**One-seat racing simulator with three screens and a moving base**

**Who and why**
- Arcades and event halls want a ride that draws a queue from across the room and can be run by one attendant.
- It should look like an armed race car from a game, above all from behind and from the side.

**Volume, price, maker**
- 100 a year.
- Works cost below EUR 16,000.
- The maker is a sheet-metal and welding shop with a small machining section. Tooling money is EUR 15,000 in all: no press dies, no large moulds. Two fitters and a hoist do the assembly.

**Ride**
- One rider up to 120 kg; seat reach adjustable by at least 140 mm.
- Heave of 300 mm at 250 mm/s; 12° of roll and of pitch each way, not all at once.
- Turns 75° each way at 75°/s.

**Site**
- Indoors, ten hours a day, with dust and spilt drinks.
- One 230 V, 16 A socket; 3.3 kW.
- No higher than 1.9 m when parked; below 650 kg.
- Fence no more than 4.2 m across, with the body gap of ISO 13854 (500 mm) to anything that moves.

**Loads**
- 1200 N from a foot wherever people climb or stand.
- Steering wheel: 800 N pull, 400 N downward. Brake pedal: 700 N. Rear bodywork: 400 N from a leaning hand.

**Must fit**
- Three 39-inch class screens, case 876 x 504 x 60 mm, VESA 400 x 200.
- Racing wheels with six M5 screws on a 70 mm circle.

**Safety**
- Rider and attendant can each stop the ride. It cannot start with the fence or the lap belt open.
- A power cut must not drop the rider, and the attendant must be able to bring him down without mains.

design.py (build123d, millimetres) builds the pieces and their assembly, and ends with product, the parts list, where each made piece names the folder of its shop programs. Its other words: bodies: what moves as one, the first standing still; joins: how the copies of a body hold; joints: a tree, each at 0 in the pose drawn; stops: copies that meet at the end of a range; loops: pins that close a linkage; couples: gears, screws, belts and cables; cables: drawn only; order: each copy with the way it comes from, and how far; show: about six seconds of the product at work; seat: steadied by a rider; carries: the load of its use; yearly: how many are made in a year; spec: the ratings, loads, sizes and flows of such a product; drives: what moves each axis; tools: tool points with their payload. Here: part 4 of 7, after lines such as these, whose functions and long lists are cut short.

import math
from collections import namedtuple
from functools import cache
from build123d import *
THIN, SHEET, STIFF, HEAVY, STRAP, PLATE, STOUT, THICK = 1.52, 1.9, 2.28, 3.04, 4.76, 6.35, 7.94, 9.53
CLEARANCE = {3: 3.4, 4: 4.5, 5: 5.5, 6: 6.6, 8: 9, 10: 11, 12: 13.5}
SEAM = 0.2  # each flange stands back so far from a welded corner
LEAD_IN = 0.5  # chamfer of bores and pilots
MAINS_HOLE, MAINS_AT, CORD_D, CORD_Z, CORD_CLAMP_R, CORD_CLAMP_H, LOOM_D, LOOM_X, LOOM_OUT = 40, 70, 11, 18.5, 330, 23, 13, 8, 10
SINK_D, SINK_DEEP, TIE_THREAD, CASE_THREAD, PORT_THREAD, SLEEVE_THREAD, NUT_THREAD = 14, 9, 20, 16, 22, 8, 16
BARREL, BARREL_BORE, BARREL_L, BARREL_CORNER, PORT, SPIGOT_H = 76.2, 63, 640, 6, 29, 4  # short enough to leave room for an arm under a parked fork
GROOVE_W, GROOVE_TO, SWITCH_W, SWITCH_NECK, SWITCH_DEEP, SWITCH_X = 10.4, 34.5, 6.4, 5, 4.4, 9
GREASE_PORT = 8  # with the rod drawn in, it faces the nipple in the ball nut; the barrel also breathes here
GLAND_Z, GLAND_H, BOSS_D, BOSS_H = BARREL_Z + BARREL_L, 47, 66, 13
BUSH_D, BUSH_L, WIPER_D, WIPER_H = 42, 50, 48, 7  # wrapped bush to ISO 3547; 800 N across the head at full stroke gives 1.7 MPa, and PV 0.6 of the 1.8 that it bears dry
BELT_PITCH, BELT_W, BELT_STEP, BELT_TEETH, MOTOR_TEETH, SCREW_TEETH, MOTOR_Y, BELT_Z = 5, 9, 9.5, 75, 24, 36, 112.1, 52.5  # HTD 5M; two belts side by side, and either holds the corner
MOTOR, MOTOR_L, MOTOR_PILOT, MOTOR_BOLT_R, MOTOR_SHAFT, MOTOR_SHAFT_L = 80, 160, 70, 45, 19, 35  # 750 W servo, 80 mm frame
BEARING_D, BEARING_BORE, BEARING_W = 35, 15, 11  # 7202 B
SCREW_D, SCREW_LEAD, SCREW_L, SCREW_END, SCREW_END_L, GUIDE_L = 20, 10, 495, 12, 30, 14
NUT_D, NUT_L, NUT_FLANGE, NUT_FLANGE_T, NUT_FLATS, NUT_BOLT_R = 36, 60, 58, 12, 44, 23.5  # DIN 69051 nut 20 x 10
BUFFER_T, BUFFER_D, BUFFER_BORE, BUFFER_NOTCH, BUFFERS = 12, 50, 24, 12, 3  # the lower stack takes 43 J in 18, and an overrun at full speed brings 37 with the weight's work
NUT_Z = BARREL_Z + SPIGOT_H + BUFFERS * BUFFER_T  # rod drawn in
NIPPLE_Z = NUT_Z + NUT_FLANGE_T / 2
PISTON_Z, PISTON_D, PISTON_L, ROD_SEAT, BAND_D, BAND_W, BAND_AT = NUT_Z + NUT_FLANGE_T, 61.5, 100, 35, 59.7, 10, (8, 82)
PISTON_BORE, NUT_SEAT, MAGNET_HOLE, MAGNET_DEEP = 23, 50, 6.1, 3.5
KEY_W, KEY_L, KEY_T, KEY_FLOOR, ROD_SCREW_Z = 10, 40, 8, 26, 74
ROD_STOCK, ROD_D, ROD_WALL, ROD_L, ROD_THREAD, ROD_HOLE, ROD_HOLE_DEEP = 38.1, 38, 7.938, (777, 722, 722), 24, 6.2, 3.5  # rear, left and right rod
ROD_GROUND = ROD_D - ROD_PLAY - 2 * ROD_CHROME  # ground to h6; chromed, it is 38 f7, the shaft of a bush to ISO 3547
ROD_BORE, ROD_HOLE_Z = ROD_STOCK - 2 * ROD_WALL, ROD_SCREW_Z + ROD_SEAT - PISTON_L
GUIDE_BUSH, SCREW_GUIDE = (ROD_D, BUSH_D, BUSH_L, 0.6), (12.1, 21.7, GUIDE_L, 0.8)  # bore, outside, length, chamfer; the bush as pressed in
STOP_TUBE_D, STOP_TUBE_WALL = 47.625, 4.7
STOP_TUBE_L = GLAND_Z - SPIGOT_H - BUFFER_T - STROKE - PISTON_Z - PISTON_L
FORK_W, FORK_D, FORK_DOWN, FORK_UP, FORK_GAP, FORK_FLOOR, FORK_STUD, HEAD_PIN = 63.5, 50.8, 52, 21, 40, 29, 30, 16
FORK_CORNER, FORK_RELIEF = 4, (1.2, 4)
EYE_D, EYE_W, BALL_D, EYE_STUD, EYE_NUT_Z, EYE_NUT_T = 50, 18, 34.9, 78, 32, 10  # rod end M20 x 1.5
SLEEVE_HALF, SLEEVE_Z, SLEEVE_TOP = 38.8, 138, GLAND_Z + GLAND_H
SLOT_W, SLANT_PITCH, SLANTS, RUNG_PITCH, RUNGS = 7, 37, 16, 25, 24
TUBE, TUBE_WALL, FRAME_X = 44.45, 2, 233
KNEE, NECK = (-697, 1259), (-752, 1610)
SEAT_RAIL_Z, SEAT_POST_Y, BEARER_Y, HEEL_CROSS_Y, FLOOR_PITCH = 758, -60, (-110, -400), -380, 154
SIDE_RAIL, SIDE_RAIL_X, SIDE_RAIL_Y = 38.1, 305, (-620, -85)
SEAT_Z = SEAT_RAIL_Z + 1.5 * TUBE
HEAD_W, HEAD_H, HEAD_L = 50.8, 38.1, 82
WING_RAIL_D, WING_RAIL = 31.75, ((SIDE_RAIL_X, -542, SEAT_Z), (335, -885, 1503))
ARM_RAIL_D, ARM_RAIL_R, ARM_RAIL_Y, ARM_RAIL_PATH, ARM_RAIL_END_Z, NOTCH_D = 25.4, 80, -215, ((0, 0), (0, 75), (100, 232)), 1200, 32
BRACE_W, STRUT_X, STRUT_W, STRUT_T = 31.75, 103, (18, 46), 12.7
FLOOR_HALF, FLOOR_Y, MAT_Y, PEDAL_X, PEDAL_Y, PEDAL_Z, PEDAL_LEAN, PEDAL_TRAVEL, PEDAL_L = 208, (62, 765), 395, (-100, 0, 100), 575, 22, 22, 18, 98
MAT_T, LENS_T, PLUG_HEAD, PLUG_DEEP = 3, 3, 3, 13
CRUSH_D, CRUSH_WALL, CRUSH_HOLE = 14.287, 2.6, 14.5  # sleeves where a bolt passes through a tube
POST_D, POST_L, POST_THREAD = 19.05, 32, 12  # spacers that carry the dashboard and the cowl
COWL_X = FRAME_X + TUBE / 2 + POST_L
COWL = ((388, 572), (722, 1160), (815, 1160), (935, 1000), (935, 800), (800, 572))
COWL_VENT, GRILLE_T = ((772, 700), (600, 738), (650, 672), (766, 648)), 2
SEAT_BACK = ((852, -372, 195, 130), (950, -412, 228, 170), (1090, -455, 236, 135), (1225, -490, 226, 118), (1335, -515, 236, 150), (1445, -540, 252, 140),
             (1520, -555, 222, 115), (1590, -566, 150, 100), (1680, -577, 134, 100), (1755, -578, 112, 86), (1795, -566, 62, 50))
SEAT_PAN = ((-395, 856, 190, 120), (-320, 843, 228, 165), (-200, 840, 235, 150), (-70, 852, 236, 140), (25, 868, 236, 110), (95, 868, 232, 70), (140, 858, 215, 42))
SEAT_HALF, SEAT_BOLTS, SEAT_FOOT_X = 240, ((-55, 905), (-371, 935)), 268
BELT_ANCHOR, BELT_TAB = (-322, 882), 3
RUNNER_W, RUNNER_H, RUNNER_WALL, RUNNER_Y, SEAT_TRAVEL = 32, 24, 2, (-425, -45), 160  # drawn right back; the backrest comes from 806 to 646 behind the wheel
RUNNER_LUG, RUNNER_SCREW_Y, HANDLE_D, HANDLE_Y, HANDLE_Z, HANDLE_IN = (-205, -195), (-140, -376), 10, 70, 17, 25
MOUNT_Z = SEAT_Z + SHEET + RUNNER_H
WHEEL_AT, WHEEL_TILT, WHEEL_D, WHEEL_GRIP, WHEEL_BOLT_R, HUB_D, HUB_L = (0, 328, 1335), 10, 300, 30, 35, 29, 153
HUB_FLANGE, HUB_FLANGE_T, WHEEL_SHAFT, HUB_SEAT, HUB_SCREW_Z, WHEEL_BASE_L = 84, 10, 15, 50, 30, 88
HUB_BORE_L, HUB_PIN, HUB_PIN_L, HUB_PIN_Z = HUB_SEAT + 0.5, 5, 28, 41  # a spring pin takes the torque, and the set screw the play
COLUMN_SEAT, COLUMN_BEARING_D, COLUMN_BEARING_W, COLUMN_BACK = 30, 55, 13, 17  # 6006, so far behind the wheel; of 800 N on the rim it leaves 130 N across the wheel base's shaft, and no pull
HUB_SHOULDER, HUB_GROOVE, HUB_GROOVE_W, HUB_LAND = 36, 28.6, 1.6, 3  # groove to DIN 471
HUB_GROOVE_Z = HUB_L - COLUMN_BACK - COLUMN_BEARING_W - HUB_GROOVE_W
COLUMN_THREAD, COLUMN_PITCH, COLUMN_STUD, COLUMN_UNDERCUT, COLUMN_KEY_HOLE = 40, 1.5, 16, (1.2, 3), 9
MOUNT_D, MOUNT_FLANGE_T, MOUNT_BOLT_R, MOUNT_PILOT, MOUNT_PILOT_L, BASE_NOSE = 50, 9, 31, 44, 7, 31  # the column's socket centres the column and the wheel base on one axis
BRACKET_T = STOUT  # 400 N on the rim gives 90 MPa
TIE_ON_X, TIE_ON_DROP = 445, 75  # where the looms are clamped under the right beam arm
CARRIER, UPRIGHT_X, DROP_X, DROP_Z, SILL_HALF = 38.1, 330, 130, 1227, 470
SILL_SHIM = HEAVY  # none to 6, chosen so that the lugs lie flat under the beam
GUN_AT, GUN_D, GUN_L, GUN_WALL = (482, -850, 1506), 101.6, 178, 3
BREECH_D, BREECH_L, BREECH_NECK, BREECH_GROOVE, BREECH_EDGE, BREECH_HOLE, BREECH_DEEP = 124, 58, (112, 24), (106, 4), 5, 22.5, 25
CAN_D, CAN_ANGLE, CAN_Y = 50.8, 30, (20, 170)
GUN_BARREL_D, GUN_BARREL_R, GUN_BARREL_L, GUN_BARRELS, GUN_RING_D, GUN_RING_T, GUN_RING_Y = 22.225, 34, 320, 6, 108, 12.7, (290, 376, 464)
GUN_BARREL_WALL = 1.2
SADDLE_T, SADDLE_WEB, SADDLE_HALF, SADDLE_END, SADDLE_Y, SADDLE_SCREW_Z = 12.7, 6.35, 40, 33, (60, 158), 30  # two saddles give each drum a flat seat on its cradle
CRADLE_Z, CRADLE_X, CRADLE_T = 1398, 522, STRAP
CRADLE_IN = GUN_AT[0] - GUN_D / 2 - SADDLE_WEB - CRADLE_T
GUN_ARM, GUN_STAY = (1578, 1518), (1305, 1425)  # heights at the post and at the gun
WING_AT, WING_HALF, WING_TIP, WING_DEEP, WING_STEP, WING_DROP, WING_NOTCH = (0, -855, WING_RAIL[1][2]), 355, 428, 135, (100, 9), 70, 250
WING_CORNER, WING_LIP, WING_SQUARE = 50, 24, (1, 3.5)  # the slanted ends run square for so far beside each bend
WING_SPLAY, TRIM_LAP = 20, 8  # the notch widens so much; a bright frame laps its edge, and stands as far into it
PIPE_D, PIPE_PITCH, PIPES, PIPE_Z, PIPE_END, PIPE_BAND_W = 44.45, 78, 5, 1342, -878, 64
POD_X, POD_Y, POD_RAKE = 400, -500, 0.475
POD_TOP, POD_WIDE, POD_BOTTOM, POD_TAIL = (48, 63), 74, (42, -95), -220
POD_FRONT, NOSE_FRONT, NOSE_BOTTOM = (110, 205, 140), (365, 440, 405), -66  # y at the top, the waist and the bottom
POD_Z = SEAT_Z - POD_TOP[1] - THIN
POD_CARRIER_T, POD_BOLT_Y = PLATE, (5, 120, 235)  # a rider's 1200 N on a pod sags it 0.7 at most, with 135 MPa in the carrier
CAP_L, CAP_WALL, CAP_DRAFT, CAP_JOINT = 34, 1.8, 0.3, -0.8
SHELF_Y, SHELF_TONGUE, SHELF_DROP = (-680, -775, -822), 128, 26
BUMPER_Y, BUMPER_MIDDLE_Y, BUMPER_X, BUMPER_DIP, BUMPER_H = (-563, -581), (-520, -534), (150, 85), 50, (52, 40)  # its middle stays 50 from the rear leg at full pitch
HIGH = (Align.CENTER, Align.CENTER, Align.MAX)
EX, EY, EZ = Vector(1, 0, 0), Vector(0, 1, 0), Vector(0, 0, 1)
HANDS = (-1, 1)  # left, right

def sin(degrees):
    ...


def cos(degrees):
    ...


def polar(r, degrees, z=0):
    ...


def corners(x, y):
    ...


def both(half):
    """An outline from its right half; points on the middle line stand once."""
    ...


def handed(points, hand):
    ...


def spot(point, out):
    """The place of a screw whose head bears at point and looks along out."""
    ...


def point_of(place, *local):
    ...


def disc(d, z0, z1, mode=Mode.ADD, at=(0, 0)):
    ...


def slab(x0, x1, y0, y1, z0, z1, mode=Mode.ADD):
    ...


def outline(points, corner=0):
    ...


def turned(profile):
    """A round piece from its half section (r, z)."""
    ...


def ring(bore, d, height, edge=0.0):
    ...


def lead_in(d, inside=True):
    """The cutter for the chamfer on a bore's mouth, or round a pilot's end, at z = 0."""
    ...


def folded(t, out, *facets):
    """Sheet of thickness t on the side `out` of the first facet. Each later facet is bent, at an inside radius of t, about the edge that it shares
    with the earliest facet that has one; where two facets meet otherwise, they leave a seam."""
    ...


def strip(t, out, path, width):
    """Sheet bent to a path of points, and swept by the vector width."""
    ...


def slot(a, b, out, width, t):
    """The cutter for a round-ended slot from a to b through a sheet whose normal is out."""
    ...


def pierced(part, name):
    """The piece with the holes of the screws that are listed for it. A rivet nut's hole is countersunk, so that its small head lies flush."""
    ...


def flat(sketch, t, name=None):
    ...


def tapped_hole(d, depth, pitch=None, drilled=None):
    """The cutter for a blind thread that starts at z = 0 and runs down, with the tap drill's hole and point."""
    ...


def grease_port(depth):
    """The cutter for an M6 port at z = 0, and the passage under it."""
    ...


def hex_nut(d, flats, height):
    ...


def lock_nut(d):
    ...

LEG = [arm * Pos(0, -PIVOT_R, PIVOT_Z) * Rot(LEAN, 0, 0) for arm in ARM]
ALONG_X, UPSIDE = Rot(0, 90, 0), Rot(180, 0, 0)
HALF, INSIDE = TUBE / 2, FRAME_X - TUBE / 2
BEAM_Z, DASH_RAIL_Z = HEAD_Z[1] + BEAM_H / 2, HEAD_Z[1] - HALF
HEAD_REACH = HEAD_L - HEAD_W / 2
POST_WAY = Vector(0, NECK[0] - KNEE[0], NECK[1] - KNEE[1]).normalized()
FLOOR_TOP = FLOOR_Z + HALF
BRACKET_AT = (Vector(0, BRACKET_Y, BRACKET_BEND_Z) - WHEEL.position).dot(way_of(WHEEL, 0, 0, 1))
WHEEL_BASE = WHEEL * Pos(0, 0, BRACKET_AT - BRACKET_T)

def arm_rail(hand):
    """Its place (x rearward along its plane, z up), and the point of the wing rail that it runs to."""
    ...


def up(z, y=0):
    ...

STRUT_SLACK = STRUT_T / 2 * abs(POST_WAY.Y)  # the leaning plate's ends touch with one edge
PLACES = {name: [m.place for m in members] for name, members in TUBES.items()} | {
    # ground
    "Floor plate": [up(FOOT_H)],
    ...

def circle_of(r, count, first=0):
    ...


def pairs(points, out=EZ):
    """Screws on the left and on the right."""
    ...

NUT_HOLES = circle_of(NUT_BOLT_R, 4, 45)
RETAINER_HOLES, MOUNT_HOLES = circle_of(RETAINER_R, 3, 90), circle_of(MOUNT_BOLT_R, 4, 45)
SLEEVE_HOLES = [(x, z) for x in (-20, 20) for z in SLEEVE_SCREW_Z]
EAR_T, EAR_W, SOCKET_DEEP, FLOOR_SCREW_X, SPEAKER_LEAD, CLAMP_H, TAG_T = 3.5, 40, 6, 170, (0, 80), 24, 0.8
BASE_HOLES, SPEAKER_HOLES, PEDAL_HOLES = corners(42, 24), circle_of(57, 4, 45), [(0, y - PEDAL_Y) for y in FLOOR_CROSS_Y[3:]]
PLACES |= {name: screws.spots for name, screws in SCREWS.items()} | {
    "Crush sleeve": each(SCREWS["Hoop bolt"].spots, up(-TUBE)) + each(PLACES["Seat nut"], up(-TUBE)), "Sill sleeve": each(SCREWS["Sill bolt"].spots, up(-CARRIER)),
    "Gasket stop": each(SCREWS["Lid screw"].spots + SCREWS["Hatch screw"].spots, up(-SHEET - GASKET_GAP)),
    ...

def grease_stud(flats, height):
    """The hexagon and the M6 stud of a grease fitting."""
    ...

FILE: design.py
def make_guide_bush():
    return ring(*GUIDE_BUSH)


def make_wiper():
    return turned([(ROD_D / 2 + 1, 0), (WIPER_D / 2, 0), (WIPER_D / 2, WIPER_H), (ROD_D / 2 + 2, WIPER_H), (ROD_D / 2 - 0.3, WIPER_H + 3), (ROD_D / 2, WIPER_H)])  # the lip is pressed back by 0.3


def make_lower_buffer():
    """The heads of the nut's screws pass down the notches; the rubber fills the barrel before they reach the bearing block."""
    with BuildSketch() as buffer:
        Circle(BUFFER_D / 2)
        Circle(BUFFER_BORE / 2, mode=Mode.SUBTRACT)
        with Locations(*NUT_HOLES):
            Circle(BUFFER_NOTCH / 2, mode=Mode.SUBTRACT)
    return flat(buffer.sketch, BUFFER_T)


def make_upper_buffer():
    return ring(ROD_D + 3, 58, BUFFER_T)


def make_thrust_bearing_outer():
    return turned([(14.2, 0), (17.2, 0), (17.5, 0.3), (17.5, 10.7), (17.2, 11), (14.2, 11), (14.2, 8), (12.55, 7), (12.55, 4), (14.2, 3)])


def make_thrust_bearing_inner():
    return turned([(7.8, 0), (10.8, 0), (10.8, 3), (12.5, 4), (12.5, 7), (10.8, 8), (10.8, 11), (7.8, 11), (7.5, 10.7), (7.5, 0.3)])


def make_ball_screw():
    thread = -2 * BEARING_W - 12
    tip = SCREW_L + GUIDE_L
    with BuildPart() as screw:
        add(turned([(0, thread - SCREW_END_L), (SCREW_END / 2 - 0.01, thread - SCREW_END_L), (SCREW_END / 2 - 0.01, thread), (BEARING_BORE / 2, thread), (BEARING_BORE / 2, 0), (SCREW_D / 2, 0), (SCREW_D / 2, SCREW_L),
                    (6, SCREW_L), (6, tip), (5.75, tip), (5.75, tip + 1.1), (6, tip + 1.1), (6, tip + 3), (0, tip + 3)]))
        slab(0, SCREW_END / 2 + 1.2, -1.99, 1.99, thread - SCREW_END_L + 3, thread - 5)  # key 4 x 4
    return screw.part


def make_lock_nut():
    with BuildPart() as nut:
        add(ring(BEARING_BORE, 25, 8, 0.5))
        with PolarLocations(12.5, 4):
            Box(4, 4, 20, mode=Mode.SUBTRACT)
    return nut.part


def make_screw_guide():
    return ring(*SCREW_GUIDE)


def make_ball_nut():
    with BuildPart() as nut:
        disc(NUT_FLANGE, 0, NUT_FLANGE_T)
        Box(NUT_FLANGE, NUT_FLATS, 2 * NUT_FLANGE_T, mode=Mode.INTERSECT)
        disc(NUT_D - 0.03, NUT_FLANGE_T, NUT_L)
        Hole(SCREW_D / 2 + 0.2)
        with Locations(*NUT_HOLES, *circle_of(NUT_BOLT_R, 2)):
            Hole(CLEARANCE[6] / 2)
        with Locations(spot((0, -NUT_FLATS / 2, NIPPLE_Z - NUT_Z), -EY)):
            add(grease_port(NUT_FLATS / 2), mode=Mode.SUBTRACT)
    return nut.part


def make_funnel_nipple():
    """DIN 3405 A, for a gun's pointed nozzle."""
    with BuildPart() as nipple:
        add(grease_stud(7, 3))
        with Locations(up(3)):
            CounterSinkHole(1, 2.75, counter_sink_angle=90)
    return nipple.part


PISTON = [(NUT_D / 2 + LEAD_IN, 0), (PISTON_D / 2, 0), *[p for z in BAND_AT for p in ((PISTON_D / 2, z), (BAND_D / 2, z), (BAND_D / 2, z + BAND_W), (PISTON_D / 2, z + BAND_W))], (PISTON_D / 2, PISTON_L),
          (ROD_D / 2 + LEAD_IN, PISTON_L), (ROD_D / 2, PISTON_L - LEAD_IN), (ROD_D / 2, PISTON_L - ROD_SEAT),
          (PISTON_BORE / 2, PISTON_L - ROD_SEAT), (PISTON_BORE / 2, NUT_SEAT), (NUT_D / 2, NUT_SEAT), (NUT_D / 2, LEAD_IN)]


def make_piston():
    with BuildPart() as piston:
        add(turned(PISTON))
        with BuildSketch(Plane.XZ.offset(KEY_FLOOR)):
            with Locations((0, PISTON_L / 2)):
                SlotOverall(KEY_L, KEY_W, rotation=90)
        extrude(amount=10, mode=Mode.SUBTRACT)
        with Locations(spot((0, PISTON_D / 2, PISTON_L / 2), EY)):
            Hole(MAGNET_HOLE / 2, MAGNET_DEEP)
        with Locations(*pairs([(PISTON_D / 2, 0, ROD_SCREW_Z)], EX)):
            Cylinder(3, 14, align=HIGH, mode=Mode.SUBTRACT)  # M6
        with Locations(*[spot((x, y, 0), -EZ) for x, y in NUT_HOLES]):
            add(tapped_hole(6, NUT_THREAD), mode=Mode.SUBTRACT)
    return piston.part


def make_guide_band():
    """A strip laid round the piston; its slanted joint is left off"""
    return ring(BAND_D, BARREL_BORE - 0.3, BAND_W)


def make_piston_key():
    with BuildSketch() as key:
        SlotOverall(KEY_L - 0.3, KEY_W - 0.2, rotation=90)
    return flat(key.sketch, KEY_T)


def make_piston_magnet():
    with BuildPart() as magnet:
        disc(6, 0, 3)
    return magnet.part


def piston_rod(length):
    """Its dimples are drilled in a jig that locates on its own fork, screwed tight, so that the head pin comes square to the piston's key."""
    with BuildPart() as rod:
        add(ring(ROD_BORE, ROD_GROUND, length))
        with Locations(UPSIDE, up(length)):  # its ends lead into the piston and the guide bush
            add(lead_in(ROD_GROUND, inside=False), mode=Mode.SUBTRACT)
        with Locations((0, 0, length)):  # M24 x 1.5 for the fork
            add(tapped_hole(ROD_THREAD, FORK_STUD + 3, 1.5), mode=Mode.SUBTRACT)
        with Locations(*pairs([(ROD_D / 2, 0, ROD_HOLE_Z)], EX)):  # the set screws of the piston seat in these two dimples
            add(turned([(0, 0), (ROD_HOLE / 2, 0), (ROD_HOLE / 2, -ROD_HOLE_DEEP), (0, -ROD_HOLE_DEEP - 0.3 * ROD_HOLE)]), mode=Mode.SUBTRACT)
    return rod.part


def make_rear_rod():
    return piston_rod(ROD_L[0])


def make_rod():
    return piston_rod(ROD_L[1])


def make_stop_tube():
    return ring(STOP_TUBE_D - 2 * STOP_TUBE_WALL, STOP_TUBE_D, STOP_TUBE_L)


def make_fork():
    r, (deep, wide) = ROD_THREAD / 2, FORK_RELIEF
    with BuildPart() as fork:
        with BuildSketch(Plane.XY.offset(-FORK_DOWN)):
            RectangleRounded(FORK_W, FORK_D, FORK_CORNER)
        extrude(amount=FORK_DOWN + FORK_UP)
        slab(-FORK_GAP / 2, FORK_GAP / 2, -FORK_D, FORK_D, -FORK_FLOOR, FORK_UP, Mode.SUBTRACT)
        with Locations(ALONG_X):
            Hole(HEAD_PIN / 2)  # H7
        with Locations(*pairs([(FORK_W / 2, 0, 0)], EX)):
            add(lead_in(HEAD_PIN), mode=Mode.SUBTRACT)
        with Locations((0, 0, -FORK_DOWN)):
            add(turned([(0, -FORK_STUD), (r - deep, -FORK_STUD), (r, deep - FORK_STUD), (r, -wide), (r - deep, -wide), (r - deep, 0), (0, 0)]))  # M24 x 1.5
    return fork.part


def make_rod_end_eye():
    """Its stud points up, into the cockpit."""
    with BuildPart() as eye:
        with Locations(ALONG_X):
            Cylinder(EYE_D / 2, EYE_W)
        add(turned([(0, 20), (9, 20), (10, 28), (10, EYE_STUD - 1), (9, EYE_STUD), (0, EYE_STUD)]))
        Sphere(BALL_D / 2 + 0.03, mode=Mode.SUBTRACT)
    return eye.part


def make_rod_end_ball():
    with BuildPart() as ball:
        Sphere(BALL_D / 2)
        with Locations(ALONG_X):
            Cylinder(10, FORK_GAP - 0.2)
            Hole(HEAD_PIN / 2)
    return ball.part


def make_jam_nut():
    return hex_nut(20, 30, EYE_NUT_T)


def pulley(teeth, bore, key_w, key_h, flanged):
    """HTD 5M; the two belts lie on either side of z = 0, and the hub below them."""
    r, face = teeth * BELT_PITCH / (2 * math.pi) - 0.572, (BELT_STEP + BELT_W + 1) / 2
    with BuildPart() as wheel:
        with BuildSketch():
            Circle(r)
            with PolarLocations(r - 0.4, teeth):
                Circle(1.85, mode=Mode.SUBTRACT)
        extrude(amount=face, both=True)
        for z in (-face - 1.5, face) if flanged else ():
            disc(2 * r + 4.8, z, z + 1.5)
        disc(33, -face - 9.5, -face)
        Hole(bore / 2)
        slab(0, bore / 2 + key_h, -key_w / 2, key_w / 2, -20, 20, Mode.SUBTRACT)
        with Locations(spot((0, 17, -14), EY)):
            Cylinder(2.5, 17, align=HIGH, mode=Mode.SUBTRACT)
    return wheel.part


def make_screw_pulley():
    """It has no flanges, so the slack belt slides on over it."""
    return pulley(SCREW_TEETH, SCREW_END, 4, 1.8, flanged=False)


def make_motor_pulley():
    return pulley(MOTOR_TEETH, MOTOR_SHAFT, 6, 2.8, flanged=True)


def make_belt():
    """Round the screw's pulley at the origin and the motor's on +x; its teeth are left off"""
    radii = [teeth * BELT_PITCH / (2 * math.pi) for teeth in (SCREW_TEETH, MOTOR_TEETH)]
    slant = math.degrees(math.asin((radii[0] - radii[1]) / MOTOR_Y))
    with BuildPart() as belt:
        for grow, mode in ((1.7, Mode.ADD), (-0.572, Mode.SUBTRACT)):
            a, b = polar(radii[0] + grow, 90 - slant), polar(radii[1] + grow, 90 - slant) + EX * MOTOR_Y
            with BuildSketch() as loop:
                with BuildLine():
                    Line(a, b)
                    ThreePointArc(b, (MOTOR_Y + radii[1] + grow, 0), (b.X, -b.Y))
                    Line((b.X, -b.Y), (a.X, -a.Y))
                    ThreePointArc((a.X, -a.Y), (-radii[0] - grow, 0), a)
                make_face()
            extrude(loop.sketch, amount=BELT_W / 2, both=True, mode=mode)
    return belt.part


def make_limit_switch():
    with BuildPart() as switch:
        slab(0.1 - SWITCH_W / 2, SWITCH_W / 2 - 0.1, 0.2, SWITCH_DEEP - 1, -14, 14)
        slab(0.1 - SWITCH_NECK / 2, SWITCH_NECK / 2 - 0.1, 0.2, SWITCH_DEEP - 0.2, -14, 14)
        with Locations(spot((0, SWITCH_DEEP, 9), EY)):
            Hole(1.5)  # its set screw lifts it against the lips of the slot
    return switch.part


def make_loom_clamp():
    with BuildPart() as clamp:
        with BuildSketch(Plane.XY.offset(-8)):
            add(outline(both([(27, 0), (27, CLAMP_H)]), 2))
            with Locations((-LOOM_X, LOOM_OUT), (LOOM_X, LOOM_OUT)):
                Circle(LOOM_D / 2, mode=Mode.SUBTRACT)
            with Locations((0, LOOM_OUT + 9)):
                Circle(2, mode=Mode.SUBTRACT)
        extrude(amount=16)
        with Locations(*[spot((x, CLAMP_H, 0), EY) for x, _ in SLEEVE_HOLES[::2]]):
            Hole(CLEARANCE[4] / 2)
    return clamp.part


def make_loom_bracket():
    return flat(outline(both([(28, -14), (28, TIE_ON_DROP - 5)]), 4), PLATE, "Loom bracket")


def make_sleeve():
    h, back = SLEEVE_HALF, BARREL / 2
    with BuildPart() as sleeve:
        add(strip(THIN, EX, [(h, back, 0), (h, -h, 0), (-h, -h, 0), (-h, back, 0)], (0, 0, SLEEVE_TOP - SLEEVE_Z)))
        top = SLEEVE_TOP - SLEEVE_Z - 24
        add([slot((hand * h, 25, z), (hand * h, -25, z - 48), EX, SLOT_W, THIN) for hand in HANDS for z in (top - k * SLANT_PITCH for k in range(SLANTS))], mode=Mode.SUBTRACT)
        add([slot((-24, -h, z), (24, -h, z), EY, SLOT_W, THIN) for z in (top - k * RUNG_PITCH for k in range(RUNGS))], mode=Mode.SUBTRACT)
        with Locations(spot((0, -h - THIN, NIPPLE_Z - SLEEVE_Z), -EY)):
            Hole(GREASE_PORT / 2 + 1, 2 * THIN)
    return sleeve.part


def make_sleeve_back():
    with BuildSketch() as back:
        add(outline(both([(SLEEVE_HALF, 0), (SLEEVE_HALF, SLEEVE_TOP - SLEEVE_Z)])))
        with Locations(*[(p.X, p.Z - SLEEVE_Z) for p in (point_of(LEG[0].inverse(), s.position) for s in PLACES["Switch screw"][:2])]):  # the key sets the limit switches through these
            SlotOverall(36, 5, rotation=90, mode=Mode.SUBTRACT)
    return flat(back.sketch, THIN, "Sleeve back")


def make_sleeve_cap():
    with BuildSketch() as cap:
        RectangleRounded(2 * SLEEVE_HALF + 1, 2 * SLEEVE_HALF + 1, 2)
        Circle(BOSS_D / 2 + 0.5, mode=Mode.SUBTRACT)
    return flat(cap.sketch, THIN)


# =====================================================================================================================
# Cockpit frame and its panels
# =====================================================================================================================
def make_head_block():
    with BuildPart() as block:
        slab(-HEAD_W / 2, HEAD_REACH, -HEAD_W / 2, HEAD_W / 2, 0, HEAD_H)
        Hole(10)  # M20 x 1.5 for the rod end
    return block.part


def arm_rail_path():
    """Corners of the centre line, which runs on to the middle of the wing rail."""
    return [Vector(x, 0, z) for x, z in ARM_RAIL_PATH] + [arm_rail(1)[1]]


def bent_arm_rail(hand):
    path = arm_rail_path()
    _, end, along = arm_rail(hand)
    with BuildPart() as rail:
        with BuildLine() as line:
            FilletPolyline(*path, radius=ARM_RAIL_R)
        with BuildSketch():
            Circle(ARM_RAIL_D / 2)
            Circle(ARM_RAIL_D / 2 - TUBE_WALL, mode=Mode.SUBTRACT)
        sweep(path=line.wire())
        with Locations(spot(end, along)):  # notched to the wing rail
            Cylinder(NOTCH_D / 2, 120, mode=Mode.SUBTRACT)
    return rail.part


def make_left_arm_rail():
    return bent_arm_rail(-1)


def make_right_arm_rail():
    return bent_arm_rail(1)


def make_back_strut():
    length = (NECK[1] - KNEE[1] - HALF - 2 * STRUT_SLACK) / POST_WAY.Z
    return flat(outline(both([(STRUT_W[0] / 2, 0), (STRUT_W[1] / 2, length)])), STRUT_T)


def make_crush_sleeve():
    return ring(CRUSH_D - 2 * CRUSH_WALL, CRUSH_D, TUBE)


def make_sill_sleeve():
    return ring(CRUSH_D - 2 * CRUSH_WALL, CRUSH_D, CARRIER)


def make_rail_sleeve():
    return ring(CRUSH_D - 2 * CRUSH_WALL, CRUSH_D, SIDE_RAIL)


def make_sill_shim():
    with BuildSketch() as shim:
        RectangleRounded(CARRIER, CARRIER, 4)
        Circle(CLEARANCE[8] / 2, mode=Mode.SUBTRACT)
    return flat(shim.sketch, SILL_SHIM)


def tube_plug(size):
    with BuildPart() as plug:
        with BuildSketch():
            RectangleRounded(size, size, 2 * TUBE_WALL)
        extrude(amount=PLUG_HEAD)
        chamfer(edges().group_by(Axis.Z)[-1], 1)
        for inset, mode in ((TUBE_WALL, Mode.ADD), (TUBE_WALL + 2.5, Mode.SUBTRACT)):
            with BuildSketch():
                RectangleRounded(size - 2 * inset, size - 2 * inset, TUBE_WALL)
            extrude(amount=-PLUG_DEEP, mode=mode)
    return plug.part


def make_frame_plug():
    return tube_plug(TUBE)


def make_rail_plug():
    return tube_plug(SIDE_RAIL)


def make_carrier_plug():
    return tube_plug(CARRIER)


def make_lead_grommet():
    return turned([(2.5, -2), (8, -2), (8, 0), (6, 0), (6, SHEET), (7, SHEET), (6, SHEET + 2), (2.5, SHEET + 2)])


def make_post_cap():
    return flat(outline(corners(HALF, HALF), 4), THICK, "Post cap")


def make_spacer():
    with BuildPart() as spacer:
        disc(POST_D, 0, POST_L)
        with Locations((0, 0, POST_L)):
            add(tapped_hole(5, POST_THREAD), mode=Mode.SUBTRACT)
    return spacer.part


def make_wheel_bracket():
    top = Vector(0, sin(WHEEL_TILT), cos(WHEEL_TILT)) * 118
    with BuildPart() as bracket:
        add(strip(BRACKET_T, EY, [(-58, 0, -48), (-58, 0, 0), top - EX * 58], (116, 0, 0)))
        with Locations(PLACES["Wheel bracket"][0].inverse() * WHEEL_BASE * up(BRACKET_T)):
            Hole(MOUNT_PILOT / 2 + 0.2, 2 * BRACKET_T)
    return pierced(bracket.part, "Wheel bracket")


def make_footwell_wall():
    height, half = DASH_RAIL_Z - FLOOR_TOP, INSIDE - 1
    with BuildPart() as wall:
        add(strip(SHEET, -EY, [(-half, 0, height), (-half, 0, 42), (-half, -34, SHEET + 3)], (2 * half, 0, 0)))
        for speaker in PLACES["Speaker"]:
            with Locations(PLACES["Footwell wall"][0].inverse() * speaker):
                with Locations((0, 0), *circle_of(14, 6), *circle_of(28, 12), *circle_of(42, 18)):
                    Hole(3.5, 4)
                with Locations(SPEAKER_LEAD):
                    Hole(6, 4)
    return pierced(wall.part, "Footwell wall")


def make_floor_pan():
    return flat(outline(both([(FLOOR_HALF, FLOOR_Y[0]), (FLOOR_HALF, FLOOR_Y[1])]), 4), SHEET, "Floor pan")


def make_foot_mat():
    with BuildSketch() as mat:
        add(outline(both([(135, 0), (FLOOR_HALF - 12, 62), (FLOOR_HALF - 12, FLOOR_Y[1] - MAT_Y - 4)]), 4))
        with Locations(*[(x, PEDAL_Y + 35 - MAT_Y) for x in PEDAL_X]):
            Rectangle(62, 176, mode=Mode.SUBTRACT)
    return flat(mat.sketch, MAT_T)


def make_plinth():
    wide, front = SIDE_RAIL_X - SIDE_RAIL / 2 - 1, SEAT_POST_Y + HALF + 6
    top = [(wide, BEARER_Y[1] - 30, 0), (wide, BEARER_Y[0] + HALF + 4, 0), (FLOOR_HALF + 14, front - 16, 0), (FLOOR_HALF, front - 16, 0), (FLOOR_HALF, front, 0)]
    with BuildPart() as plinth:
        add(folded(SHEET, EZ, both(top), both([(FLOOR_HALF, front, 0), (FLOOR_HALF, FLOOR_Y[0] - 3, FLOOR_TOP - SEAT_Z + 3)])))
    return pierced(plinth.part, "Plinth")


def make_back_panel():
    with BuildPart() as panel:
        add(strip(THIN, -EX, both([(INSIDE, -223, -38), (INSIDE, -223, 0)]), (0, 400, 0)))
    return pierced(panel.part, "Back panel")


BUMPER = [(BUMPER_X[0], BUMPER_Y, 0, BUMPER_H[0]), (BUMPER_X[1], BUMPER_MIDDLE_Y, -BUMPER_DIP, BUMPER_H[1])]  # x, front and rear edge, top, and height of the face


def make_bumper_top():
    rows = [[(x, y, z) for y in ys] for x, ys, z, _ in both([(SIDE_RAIL_X + SIDE_RAIL / 2, *BUMPER[0][1:]), *BUMPER])]
    with BuildPart() as top:
        add(folded(SHEET, EZ, *[[*a, *b[::-1]] for a, b in zip(rows, rows[1:])]))
    return top.part


def make_bumper_face():
    rows = [[(x, ys[1], z), (x, ys[1], z - height)] for x, ys, z, height in both([(SIDE_RAIL_X - SIDE_RAIL / 2 - 1, *BUMPER[0][1:]), *BUMPER])]
    with BuildPart() as face:
        add(folded(SHEET, -EY, *[[*a, *b[::-1]] for a, b in zip(rows, rows[1:])]))
    return face.part


def make_shelf():
    y = [v - SHELF_Y[0] for v in SHELF_Y]
    post, wide = KNEE[0] - HALF - 8 - SHELF_Y[0], FRAME_X + HALF
    rim = [(INSIDE - 2, 0, 0), (INSIDE - 2, post, 0), (wide, post, 0), (wide, y[1], 0), (SHELF_TONGUE + 34, y[1], 0), (SHELF_TONGUE + 34, y[1] + 10, 0), (SHELF_TONGUE, y[1] + 10, 0), (SHELF_TONGUE, y[2], 0)]
    skirt = lambda a, b: [a, b, (*b[:2], -SHELF_DROP), (*a[:2], -SHELF_DROP)]
    with BuildPart() as shelf:
        add(folded(SHEET, EZ, both(rim), skirt(rim[-1], handed(rim, -1)[-1]), skirt(*rim[3:5]), skirt(*handed(rim[3:5], -1))))
        for hand in HANDS:  # notches for the struts
            slab(hand * STRUT_X - 11, hand * STRUT_X + 11, -30, 0, 0, SHEET, Mode.SUBTRACT)
    return pierced(shelf.part, "Shelf")


def vent_outline(origin, inset=0):
    shape = outline([(y - origin[0], z - origin[1]) for y, z in COWL_VENT], 3 * (not inset))
    return offset(shape, -inset, kind=Kind.INTERSECTION, mode=Mode.PRIVATE) if inset else shape


def make_vent_grille():
    with BuildSketch() as grille:
        add(vent_outline(COWL_VENT[0]))
        with Locations(*[(-20 - 12 * k, 2.5 * k - 22) for k in range(9)]):
            Rectangle(2, 30, mode=Mode.SUBTRACT)
    return flat(grille.sketch, GRILLE_T)


def cowl_side(hand, name):
    points = [(0, y - COWL[0][0], z - COWL[0][1]) for y, z in COWL]
    with BuildPart() as side:
        add(folded(THIN, EX * hand, points, [points[0], points[1], *((-hand * (POST_L - 2), y, z) for _, y, z in points[1::-1])]))
        extrude(Plane.YZ * vent_outline(COWL[0], 8), amount=4, both=True, mode=Mode.SUBTRACT)
    return pierced(side.part, name)


def make_left_cowl_side():
    return cowl_side(-1, "Left cowl side")


def make_right_cowl_side():
    return cowl_side(1, "Right cowl side")


def make_cowl_nose():
    path = [(-COWL_X, y - COWL[0][0], z - COWL[0][1]) for y, z in COWL[2:]]
    path[0] = tuple(Vector(path[0]) + (Vector(path[1]) - Vector(path[0])) * 0.42)
    path[-1] = tuple(Vector(path[-1]) + (Vector(path[-2]) - Vector(path[-1])) * 0.45)
    with BuildPart() as nose:
        add(strip(THIN, EY, path, (2 * COWL_X, 0, 0)))
    return nose.part


def scoop(hand):
    """A wedge on the cowl's side, over the vent."""
    nose, peak = (0, -105, 0), (hand * 34, 85, -22)
    with BuildPart() as wedge:
        add(folded(THIN, EX * hand, [nose, peak, (0, 85, 52)], [nose, peak, (0, 85, -52)]))
    return wedge.part


def make_left_scoop():
    return scoop(-1)


def make_right_scoop():
    return scoop(1)


def make_hoop_pad():
    return flat(outline(corners(46, 29), 4), THICK, "Hoop pad")


# =====================================================================================================================
# Trim: wing, exhaust, guns and pods
# =====================================================================================================================
def wing_edge(depth, z):
    return WING_HALF + (WING_TIP - WING_HALF) * depth / WING_DEEP, -depth, z


def make_wing():
    (depth, drop), (short, long) = WING_STEP, WING_SQUARE
    sloped = lambda x, deep: (x, -deep, -drop * (deep - depth) / (WING_DEEP - depth))
    front, before, rear = wing_edge(0, 0), wing_edge(depth - short, 0), wing_edge(WING_DEEP, -drop)
    step = sloped(before[0], depth)
    fascia = [rear, *((x, -WING_DEEP, z) for x, z in ((WING_TIP, -WING_CORNER), (WING_TIP - 18, -WING_DROP), (WING_NOTCH + WING_SPLAY, -WING_DROP), (WING_NOTCH, -WING_LIP)))]
    with BuildPart() as wing:
        add(folded(SHEET, EZ, both([front, before, step]), both([step, sloped(before[0], depth + short), sloped(WING_TIP, WING_DEEP - long), rear]), both(fascia)))
    return wing.part


def make_wing_trim():
    edge = lambda grow: both([(WING_NOTCH + WING_SPLAY + grow, -WING_DROP), (WING_NOTCH + grow / 2, grow - WING_LIP)])
    return flat(outline(edge(TRIM_LAP) + edge(-TRIM_LAP)[::-1], 3), THIN)


def make_wing_end():
    length = math.hypot(WING_TIP - WING_HALF, WING_DEEP)
    with BuildSketch() as end:
        add(outline([(0, 0), (length * WING_STEP[0] / WING_DEEP, 0), (length, -WING_STEP[1]), (length, -WING_CORNER), (length - 20, -WING_DROP), (-16, -WING_DROP - 22)]))
        fillet(end.vertices().group_by(Axis.X)[-1].sort_by(Axis.Y)[-1], 2 * SHEET)  # it clears the inside of the wing's bend
    return flat(end.sketch, SHEET)


def make_wing_rib():
    """Under the wing, from its rail to the rear edge: it takes a hand that leans there."""
    foot, tip = (Vector(p) for p in WING_RAIL)
    slope = math.hypot(tip.X - foot.X, tip.Y - foot.Y) / (tip.Z - foot.Z)
    rail = lambda z: (WING_RAIL_D / 2 * math.hypot(1, slope) + slope * z, z)
    return flat(outline([rail(0), (67, 0), (101, -9), (101, -22), rail(-64)]), HEAVY)


def make_exhaust_plate():
    with BuildSketch() as plate:
        add(outline(both([(FRAME_X + 14, -44), (FRAME_X + 14, 108)]), 6))
        with Locations((0, 72)), GridLocations(PIPE_PITCH, 0, PIPES, 1):
            SlotOverall(46, 22, mode=Mode.SUBTRACT)
    return flat(plate.sketch, THIN, "Exhaust plate")


BAND_HALF = (PIPES - 1) / 2 * PIPE_PITCH + 26


def make_exhaust_band():
    with BuildPart() as band:
        with BuildSketch(Plane.XZ):
            SlotCenterToCenter(2 * BAND_HALF, PIPE_D + 2 * THIN)
            SlotCenterToCenter(2 * BAND_HALF, PIPE_D, mode=Mode.SUBTRACT)
            with Locations((PIPE_PITCH / 2, -PIPE_D / 2)):
                Rectangle(2 * SEAM, 6, mode=Mode.SUBTRACT)
        extrude(amount=-PIPE_BAND_W)
    return band.part


def cradle(hand, name):
    inner, outer, low = CRADLE_IN - GUN_AT[0], CRADLE_X - GUN_AT[0], CRADLE_Z - GUN_AT[2]
    upright = [(inner, 45, 45), (inner, 172, 45), (inner, 172, low + 45), (inner, 235, low + 20), (inner, 235, low), (inner, 98, low), (inner, 45, -30)]
    lip = [(outer, 98, low), (outer, 235, low), (outer, 208, low + 42), (outer, 116, low + 42)]
    with BuildPart() as piece:
        add(folded(CRADLE_T, EZ, handed([*upright[4:6], *lip[:2]], hand), handed(lip, hand), handed(upright, hand)))
        for y in (168, 184, 200):
            add(slot((hand * outer, y + 8, low + 21), (hand * outer, y - 2, low + 34), EX, 5, CRADLE_T), mode=Mode.SUBTRACT)
    return pierced(piece.part, name)


def make_left_cradle():
    return cradle(-1, "Left cradle")


def make_right_cradle():
    return cradle(1, "Right cradle")


def make_gun_web():
    """It fills the space between post, arm, cradle and stay."""
    span = CRADLE_IN - FRAME_X - HALF
    along = lambda z: (z - GUN_STAY[0]) / POST_WAY.Z
    edge = lambda heights, half: [along(z) + half * math.hypot(span, along(heights[1]) - along(heights[0])) / span for z in heights]
    low, high = edge(GUN_STAY, 19.05 / 2), edge(GUN_ARM, -25.4)
    return flat(outline([(0, low[0]), (span, low[1]), (span, high[1]), (0, high[0])]), SHEET)


def make_gun_drum():
    return ring(GUN_D - 2 * GUN_WALL, GUN_D, GUN_L - HEAVY)


SADDLE_HOLES = [spot((GUN_D / 2 + SADDLE_WEB, k * SADDLE_SCREW_Z, SADDLE_T / 2), EX) for k in HANDS]


def make_gun_saddle():
    with BuildPart() as saddle:
        with BuildSketch():
            add(outline([(x, k * SADDLE_HALF) for x, k in ((SADDLE_END, -1), (GUN_D / 2 + SADDLE_WEB, -1), (GUN_D / 2 + SADDLE_WEB, 1), (SADDLE_END, 1))]))
            Circle(GUN_D / 2, mode=Mode.SUBTRACT)
        extrude(amount=SADDLE_T)
        with Locations(*SADDLE_HOLES):
            Hole(3)  # M6
    return saddle.part


def make_drum_cap():
    return flat(Circle(GUN_D / 2), HEAVY)


def make_gun_can():
    return ring(CAN_D - 2 * GUN_WALL, CAN_D, CAN_Y[1] - CAN_Y[0] - 2 * HEAVY)


def make_can_cap():
    return flat(Circle(CAN_D / 2), HEAVY)


def make_breech():
    big, neck, step, root = BREECH_D / 2, BREECH_NECK[0] / 2, BREECH_NECK[1], BREECH_GROOVE[0] / 2
    with BuildPart() as breech:
        add(turned([(0, 0), (neck, 0), (neck, step - BREECH_GROOVE[1]), (root, step - BREECH_GROOVE[1]), (root, step), (big, step), (big, BREECH_L - BREECH_EDGE), (big - BREECH_EDGE, BREECH_L), (0, BREECH_L)]))
        with Locations((0, 0, BREECH_L)), PolarLocations(GUN_BARREL_R, GUN_BARRELS):
            Hole(BREECH_HOLE / 2, BREECH_DEEP)
    return breech.part


def make_gun_barrel():
    return ring(GUN_BARREL_D - 2 * GUN_BARREL_WALL, GUN_BARREL_D, GUN_BARREL_L)


def make_gun_ring():
    with BuildSketch() as plate:
        Circle(GUN_RING_D / 2)
        with PolarLocations(GUN_BARREL_R, GUN_BARRELS):
            Circle(GUN_BARREL_D / 2 + 0.15, mode=Mode.SUBTRACT)
    return flat(plate.sketch, GUN_RING_T)


def pod_shell(edge, rear, front, closed, t=THIN):
    """Half of a six-sided tube, from the waist to its top or bottom edge (x, z); rear, front: y at the waist and at that edge."""
    x, z = edge
    side = [(x, rear[1], z), (x, front[1], z), (POD_WIDE, front[0], 0), (POD_WIDE, rear[0], 0)]
    with BuildPart() as shell:
        add(folded(t, EZ * z, both(side[:2]), side, handed(side, -1), *[both(side[1:3])] * closed))
    return shell.part


def pod_half(edge, front, shares):
    x, z = edge
    with BuildPart() as half:
        add(pod_shell(edge, (POD_TAIL, POD_TAIL + POD_RAKE * z), (POD_FRONT[1], front), False))
        for hand in HANDS:
            out = Vector(hand * abs(z), 0, math.copysign(POD_WIDE - x, z))
            for f in shares:
                at = lambda y: (hand * (POD_WIDE + (x - POD_WIDE) * f), y, z * f)
                tip = POD_FRONT[1] + (front - POD_FRONT[1]) * f
                add(slot(at(POD_TAIL + POD_RAKE * z * f + 28), at(tip - 62), out, 7, THIN), mode=Mode.SUBTRACT)
                with Locations(spot(at(tip - 36), out) * up(3)):
                    Hole(5.5, 6)
        if z < 0:
            for y in (-140, 70):  # the key reaches the pod's screws through these
                disc(14, z - 3, z + 1, Mode.SUBTRACT, (0, y))
    return half.part


def make_pod_top():
    return pierced(pod_half(POD_TOP, POD_FRONT[0], (0.3, 0.66)), "Pod top")


def make_pod_bottom():
    return pod_half(POD_BOTTOM, POD_FRONT[2], (0.3, 0.78))


def make_nose_top():
    return pod_shell((POD_TOP[0], SEAT_Z - POD_Z - STIFF), (POD_FRONT[1] + 3, POD_FRONT[0] + 3), NOSE_FRONT[1::-1], True, STIFF)

def make_nose_bottom():
    share = NOSE_BOTTOM / POD_BOTTOM[1]
    return pod_shell((POD_WIDE + (POD_BOTTOM[0] - POD_WIDE) * share, NOSE_BOTTOM), (POD_FRONT[1] + 3, POD_FRONT[1] + (POD_FRONT[2] - POD_FRONT[1]) * share + 3), NOSE_FRONT[1:], True)


def make_pod_cap():
    """Moulded; it parts at the step that meets the pod, and is drawn along y."""
    def section(y, grow):
        rim = offset(outline(both([POD_TOP, (POD_WIDE, 0), POD_BOTTOM])), grow, kind=Kind.INTERSECTION).wire()
        return Face(Wire.make_polygon([(p.X, POD_TAIL + POD_RAKE * p.Y + y, p.Y) for p in (e @ 0 for e in rim.order_edges())]))
    plug = -0.3
    with BuildPart() as core:
        loft([section(19, plug - CAP_WALL), section(-15, plug - CAP_WALL - 2 * CAP_DRAFT), section(3.5 - CAP_L, -8)], ruled=True)
        fillet(edges(), 1)
    with BuildPart() as cap:
        loft([section(CAP_JOINT, THIN), section(-16, -CAP_DRAFT), section(-CAP_L, -7)], ruled=True)
        loft([section(CAP_JOINT, plug), section(16, plug - CAP_DRAFT)], ruled=True)
        add(core.part, mode=Mode.SUBTRACT)
        loft([section(-CAP_L - 1, -13), section(-CAP_L + 1.2, -15)], ruled=True, mode=Mode.SUBTRACT)  # sunk panel
    return cap.part


def make_pod_carrier():
    rail = SIDE_RAIL_X - SIDE_RAIL / 2 - POD_X + 4
    return flat(outline([(48, -172), (48, 262), (rail, 262), (rail, -14), (-64, -14), (-64, -172)], 4), POD_CARRIER_T, "Pod carrier")


def make_carrier_nut():
    return lock_nut(8)


FAIRING = ((53, SEAM, -190, 195), (51, 26, -200, 190), (20, 56, -188, 182))  # half width, height, rear and front end


def make_fairing():
    rows = both(FAIRING)
    with BuildPart() as fairing:
        facets = [[(a[0], a[2], a[1]), (a[0], a[3], a[1]), (b[0], b[3], b[1]), (b[0], b[2], b[1])] for a, b in zip(rows, rows[1:])]
        add(folded(STIFF, -EZ, facets[2], facets[1], facets[0], facets[3], facets[4]))
        for hand in HANDS:
            for y in range(-85, 120, 48):
                with Locations(Location(Plane((hand * 37, y, 39.5), x_dir=EY, z_dir=(hand * 30, 0, 31)))):
                    Box(22, 14, 8, mode=Mode.SUBTRACT)
                add(slot((hand * 52.5, y - 34, 6.5), (hand * 52, y, 13), (hand * 13, 0, 1), 3.5, STIFF), mode=Mode.SUBTRACT)
    return fairing.part


# =====================================================================================================================
# Seat, controls, dashboard and screens
# =====================================================================================================================
def seat_section(half, depth, place):
    """A padded shell with a bolster at each side; place turns (across, out of the shell) into a point."""
    pad = min(62, 0.72 * depth)
    right = [(0, 0), (0.55, 0.05 * depth), (0.9, 0.36 * depth), (1, 0.82 * depth), (0.93, depth), (0.8, 0.88 * depth), (0.52, pad + 0.08 * (depth - pad)), (0, pad)]
    return Face(Wire([Edge.make_spline([place(x * half, v) for x, v in both(right)], periodic=True, parameters=list(range(15)))]))


def make_seat():
    with BuildPart() as seat:
        loft([seat_section(half, depth, lambda x, v: Vector(x, y + v, z - SEAT_Z)) for z, y, half, depth in SEAT_BACK])
        loft([seat_section(half, depth, lambda x, v: Vector(x, y, z + v - SEAT_Z)) for y, z, half, depth in SEAT_PAN])
        for hand in HANDS:
            for y, z in SEAT_BOLTS:
                with Locations(spot((hand * SEAT_HALF, y, z - SEAT_Z), EX * hand)):
                    Cylinder(17, 70, align=HIGH)
                    Hole(4, 18)
            add(slot((hand * 215, -300, 950 - SEAT_Z), (hand * 215, -245, 944 - SEAT_Z), EX, 30, 45), mode=Mode.SUBTRACT)  # lap belt
            add(slot((hand * 45, -520, 1500 - SEAT_Z), (hand * 100, -520, 1490 - SEAT_Z), EY, 34, 70), mode=Mode.SUBTRACT)  # shoulder belt
    return seat.part


def seat_mount(hand, name):
    low, (front, rear) = MOUNT_Z, SEAT_BOLTS
    ends = (-20, BEARER_Y[1] - 24)
    upright = [(ends[0], 0), (ends[0] - 8, front[1] - low + 6), (front[0], front[1] - low + 22), (front[0] - 28, front[1] - low + 14), (-190, 32), (-305, 48),
               (rear[0] + 22, rear[1] - low + 16), (rear[0] - 4, rear[1] - low + 22), (rear[0] - 26, rear[1] - low + 6), (ends[1], 0)]
    with BuildPart() as mount:
        add(folded(HEAVY, EX * hand, [(0, y, z) for y, z in upright], [(0, ends[0], 0), (0, ends[1], 0), (hand * 45, ends[1], 0), (hand * 45, BEARER_Y[0] + 20, 0), (hand * 24, ends[0], 0)]))
    return pierced(mount.part, name)


def make_left_seat_mount():
    return seat_mount(-1, "Left seat mount")


def make_right_seat_mount():
    return seat_mount(1, "Right seat mount")


def make_seat_runner():
    """The fixed channel; its lug ends the slide's travel both ways."""
    half, inside = RUNNER_W / 2, RUNNER_W / 2 - RUNNER_WALL
    with BuildPart() as runner:
        with BuildSketch(Plane.XZ.offset(-RUNNER_Y[0])):
            add(outline(both([(half, 0), (half, 11), (11.2, 11), (11.2, 9), (inside, 9), (inside, RUNNER_WALL)])))
        extrude(amount=RUNNER_Y[0] - RUNNER_Y[1])
        slab(-4, 4, *RUNNER_LUG, RUNNER_WALL, 14)
        for y in BEARER_Y:
            disc(CLEARANCE[8], 0, RUNNER_WALL, Mode.SUBTRACT, (0, y))
    return runner.part


def handle_clip():
    """The latch's spring lies in a groove near each end of the release bar."""
    return Pos(0, RUNNER_Y[1] - HANDLE_IN + 9, 0) * Rot(90, 0, 0) * ring(HANDLE_D - 3, HANDLE_D + 1, 3)


def make_seat_slide():
    """Its balls and its sprung latch, which locks every 10, are inside it."""
    foot = RUNNER_W / 2 - RUNNER_WALL - 0.1
    with BuildPart() as slide:
        with BuildSketch(Plane.XZ.offset(-RUNNER_Y[0])):
            add(outline(both([(7.5, 11), (7.5, RUNNER_WALL + 0.1), (foot, RUNNER_WALL + 0.1), (foot, 8.9), (11, 8.9), (11, RUNNER_H)])))
        extrude(amount=RUNNER_Y[0] - RUNNER_Y[1])
        slab(-4.2, 4.2, RUNNER_LUG[0] - SEAT_TRAVEL, RUNNER_LUG[1], 11, 14.5, Mode.SUBTRACT)
        for y in BEARER_Y:  # the runner's bolts go in through these
            disc(14.5, 0, RUNNER_H, Mode.SUBTRACT, (0, y))
        for y in RUNNER_SCREW_Y:
            disc(8, 0, RUNNER_H, Mode.SUBTRACT, (0, y))  # M8
        with BuildSketch(Plane.XZ.offset(-RUNNER_Y[1])), Locations((0, HANDLE_Z)):
            Circle(HANDLE_D / 2)
        extrude(amount=HANDLE_IN, mode=Mode.SUBTRACT)
        add(Pos(0, 0, HANDLE_Z) * handle_clip())
    return slide.part


def make_runner_handle():
    with BuildPart() as handle:
        with BuildLine() as line:
            FilletPolyline(*both([(SEAT_FOOT_X, RUNNER_Y[1] - HANDLE_IN), (SEAT_FOOT_X, HANDLE_Y)]), radius=40)
        with BuildSketch(Plane(line.wire() @ 0, z_dir=line.wire() % 0)):
            Circle(HANDLE_D / 2)
        sweep(path=line.wire())
        for hand in HANDS:
            add(Pos(hand * SEAT_FOOT_X, 0, 0) * handle_clip(), mode=Mode.SUBTRACT)
    return handle.part


def make_seat_nut():
    return lock_nut(8)


def make_speaker_nut():
    return lock_nut(4)


def make_belt_nut():
    return lock_nut(10)


def belt_end(width, length, depth):
    """One end of the lap belt on its anchor tab, +y up. The webbing is wound up in the reel."""
    with BuildPart() as end:
        with BuildSketch(), Locations((0, 16)):
            SlotOverall(60, 28, rotation=90)
        extrude(amount=BELT_TAB)
        Hole(CLEARANCE[10] / 2)
        with BuildSketch(), Locations((0, 24 + length / 2)):
            RectangleRounded(width, length, 9)
        extrude(amount=depth)
        slab(5 - width / 2, width / 2 - 5, 16 + length, 24 + length, depth / 2 - 2, depth / 2 + 2, Mode.SUBTRACT)  # mouth
    return end.part


def make_belt_buckle():
    return belt_end(40, 62, 24)


def make_belt_reel():
    return belt_end(68, 68, 44)


def make_pedal_base():
    with BuildPart() as base:
        slab(-30, 30, -52, 122, 0, 5)
        with BuildSketch(Plane.YZ):
            add(outline([(-28, 5), (98, 5), (98, 24), (60, 52), (-8, 52), (-28, 30)]))
        extrude(amount=22, both=True)
        with Locations(up(PEDAL_Z) * ALONG_X):
            Cylinder(10.2, 16.4, mode=Mode.SUBTRACT)
        with BuildSketch(Plane.YZ):  # the ends of this slot stop the arm
            at = lambda angle, v, r: (r * sin(angle) + v * cos(angle), PEDAL_Z + r * cos(angle) - v * sin(angle))
            add(outline([at(PEDAL_LEAN, -6, 0), at(PEDAL_LEAN, -6, 70), at(PEDAL_LEAN + PEDAL_TRAVEL, 6, 70), at(PEDAL_LEAN + PEDAL_TRAVEL, 6, 0)]))
        extrude(amount=8.2, both=True, mode=Mode.SUBTRACT)
        for at in PEDAL_HOLES:
            disc(CLEARANCE[6], 0, 5, Mode.SUBTRACT, at)
    return base.part


def make_pedal_arm():
    with BuildPart() as arm:
        slab(-8, 8, -6, 6, 0, PEDAL_L + 28)
        with Locations(ALONG_X):
            Cylinder(10, 16)
        with Locations(*[spot((0, -6, PEDAL_L + z), -EY) for z in (-18, 18)]):
            Hole(2, 9)
    return arm.part


def make_pedal_pad():
    return flat(outline(corners(27, 42), 9), HEAVY, "Pedal pad")


def make_wheel_base():
    """Force-feedback unit: gear case, two motors and the board's box behind its flange."""
    with BuildPart() as base:
        with BuildSketch():
            RectangleRounded(140, 76, 26)
        extrude(amount=-26)
        disc(BASE_NOSE, 0, 4)
        for hand in HANDS:
            disc(38, -WHEEL_BASE_L, -26, at=(hand * 46, 0))
        slab(-22, 22, -30, 30, -WHEEL_BASE_L, -26)
        disc(WHEEL_SHAFT + 0.1, -60, 4, Mode.SUBTRACT)
        disc(48.2, -20.1, -7.9, Mode.SUBTRACT)
        for at in BASE_HOLES:
            disc(6, -10, 0, Mode.SUBTRACT, at)
    return base.part


def make_wheel_shaft():
    seat = -HUB_L - BRACKET_AT + BRACKET_T
    with BuildPart() as shaft:
        disc(WHEEL_SHAFT - 0.02, -59, seat + HUB_SEAT)
        disc(48, -20, -8)  # its gear
        slab(-8, 8, 6.5, 8, seat + HUB_SCREW_Z - 6, seat + HUB_SCREW_Z + 6, Mode.SUBTRACT)
        with Locations(up(seat + HUB_PIN_Z) * ALONG_X):
            Hole(HUB_PIN / 2)
    return shaft.part


def hub_outside():
    """Half section from the shaft's end to the flange's rim, without the circlip's groove; the bearing's seat is k5."""
    seat, shoulder, flange = COLUMN_SEAT / 2 + 0.005, HUB_L - COLUMN_BACK, HUB_L - HUB_FLANGE_T
    land = HUB_GROOVE_Z - HUB_LAND
    return [(HUB_D / 2 - LEAD_IN, 0), (HUB_D / 2, LEAD_IN), (HUB_D / 2, land - 1), (seat, land), (seat, shoulder), (HUB_SHOULDER / 2, shoulder), (HUB_SHOULDER / 2, flange), (HUB_FLANGE / 2, flange)]


def make_wheel_hub():
    r, flange = WHEEL_SHAFT / 2, HUB_L - HUB_FLANGE_T
    drilled = [(0, HUB_BORE_L + 1 + 0.6 * (r - 0.25)), (r - 0.25, HUB_BORE_L + 1), (r - 0.25, HUB_BORE_L)]
    with BuildPart() as hub:
        add(turned([*drilled, (r, HUB_BORE_L), (r, LEAD_IN), (r + LEAD_IN, 0), *hub_outside(), (HUB_FLANGE / 2, HUB_L), (0, HUB_L)]))
        with Locations(up(HUB_GROOVE_Z)):
            add(ring(HUB_GROOVE, HUB_SHOULDER, HUB_GROOVE_W), mode=Mode.SUBTRACT)
        for at in RETAINER_HOLES:  # the retainer's screws go in through these
            disc(COLUMN_KEY_HOLE, flange, HUB_L, Mode.SUBTRACT, at)
        with Locations(spot((0, HUB_D / 2, HUB_SCREW_Z), EY)):
            Cylinder(3, HUB_D / 2, align=HIGH, mode=Mode.SUBTRACT)  # M6
        with Locations(up(HUB_PIN_Z) * ALONG_X):
            Hole(HUB_PIN / 2)
        for at in circle_of(WHEEL_BOLT_R, 6):  # six M5 on a 70 mm circle, as on racing wheels
            disc(5, flange, HUB_L, Mode.SUBTRACT, at)
    return hub.part
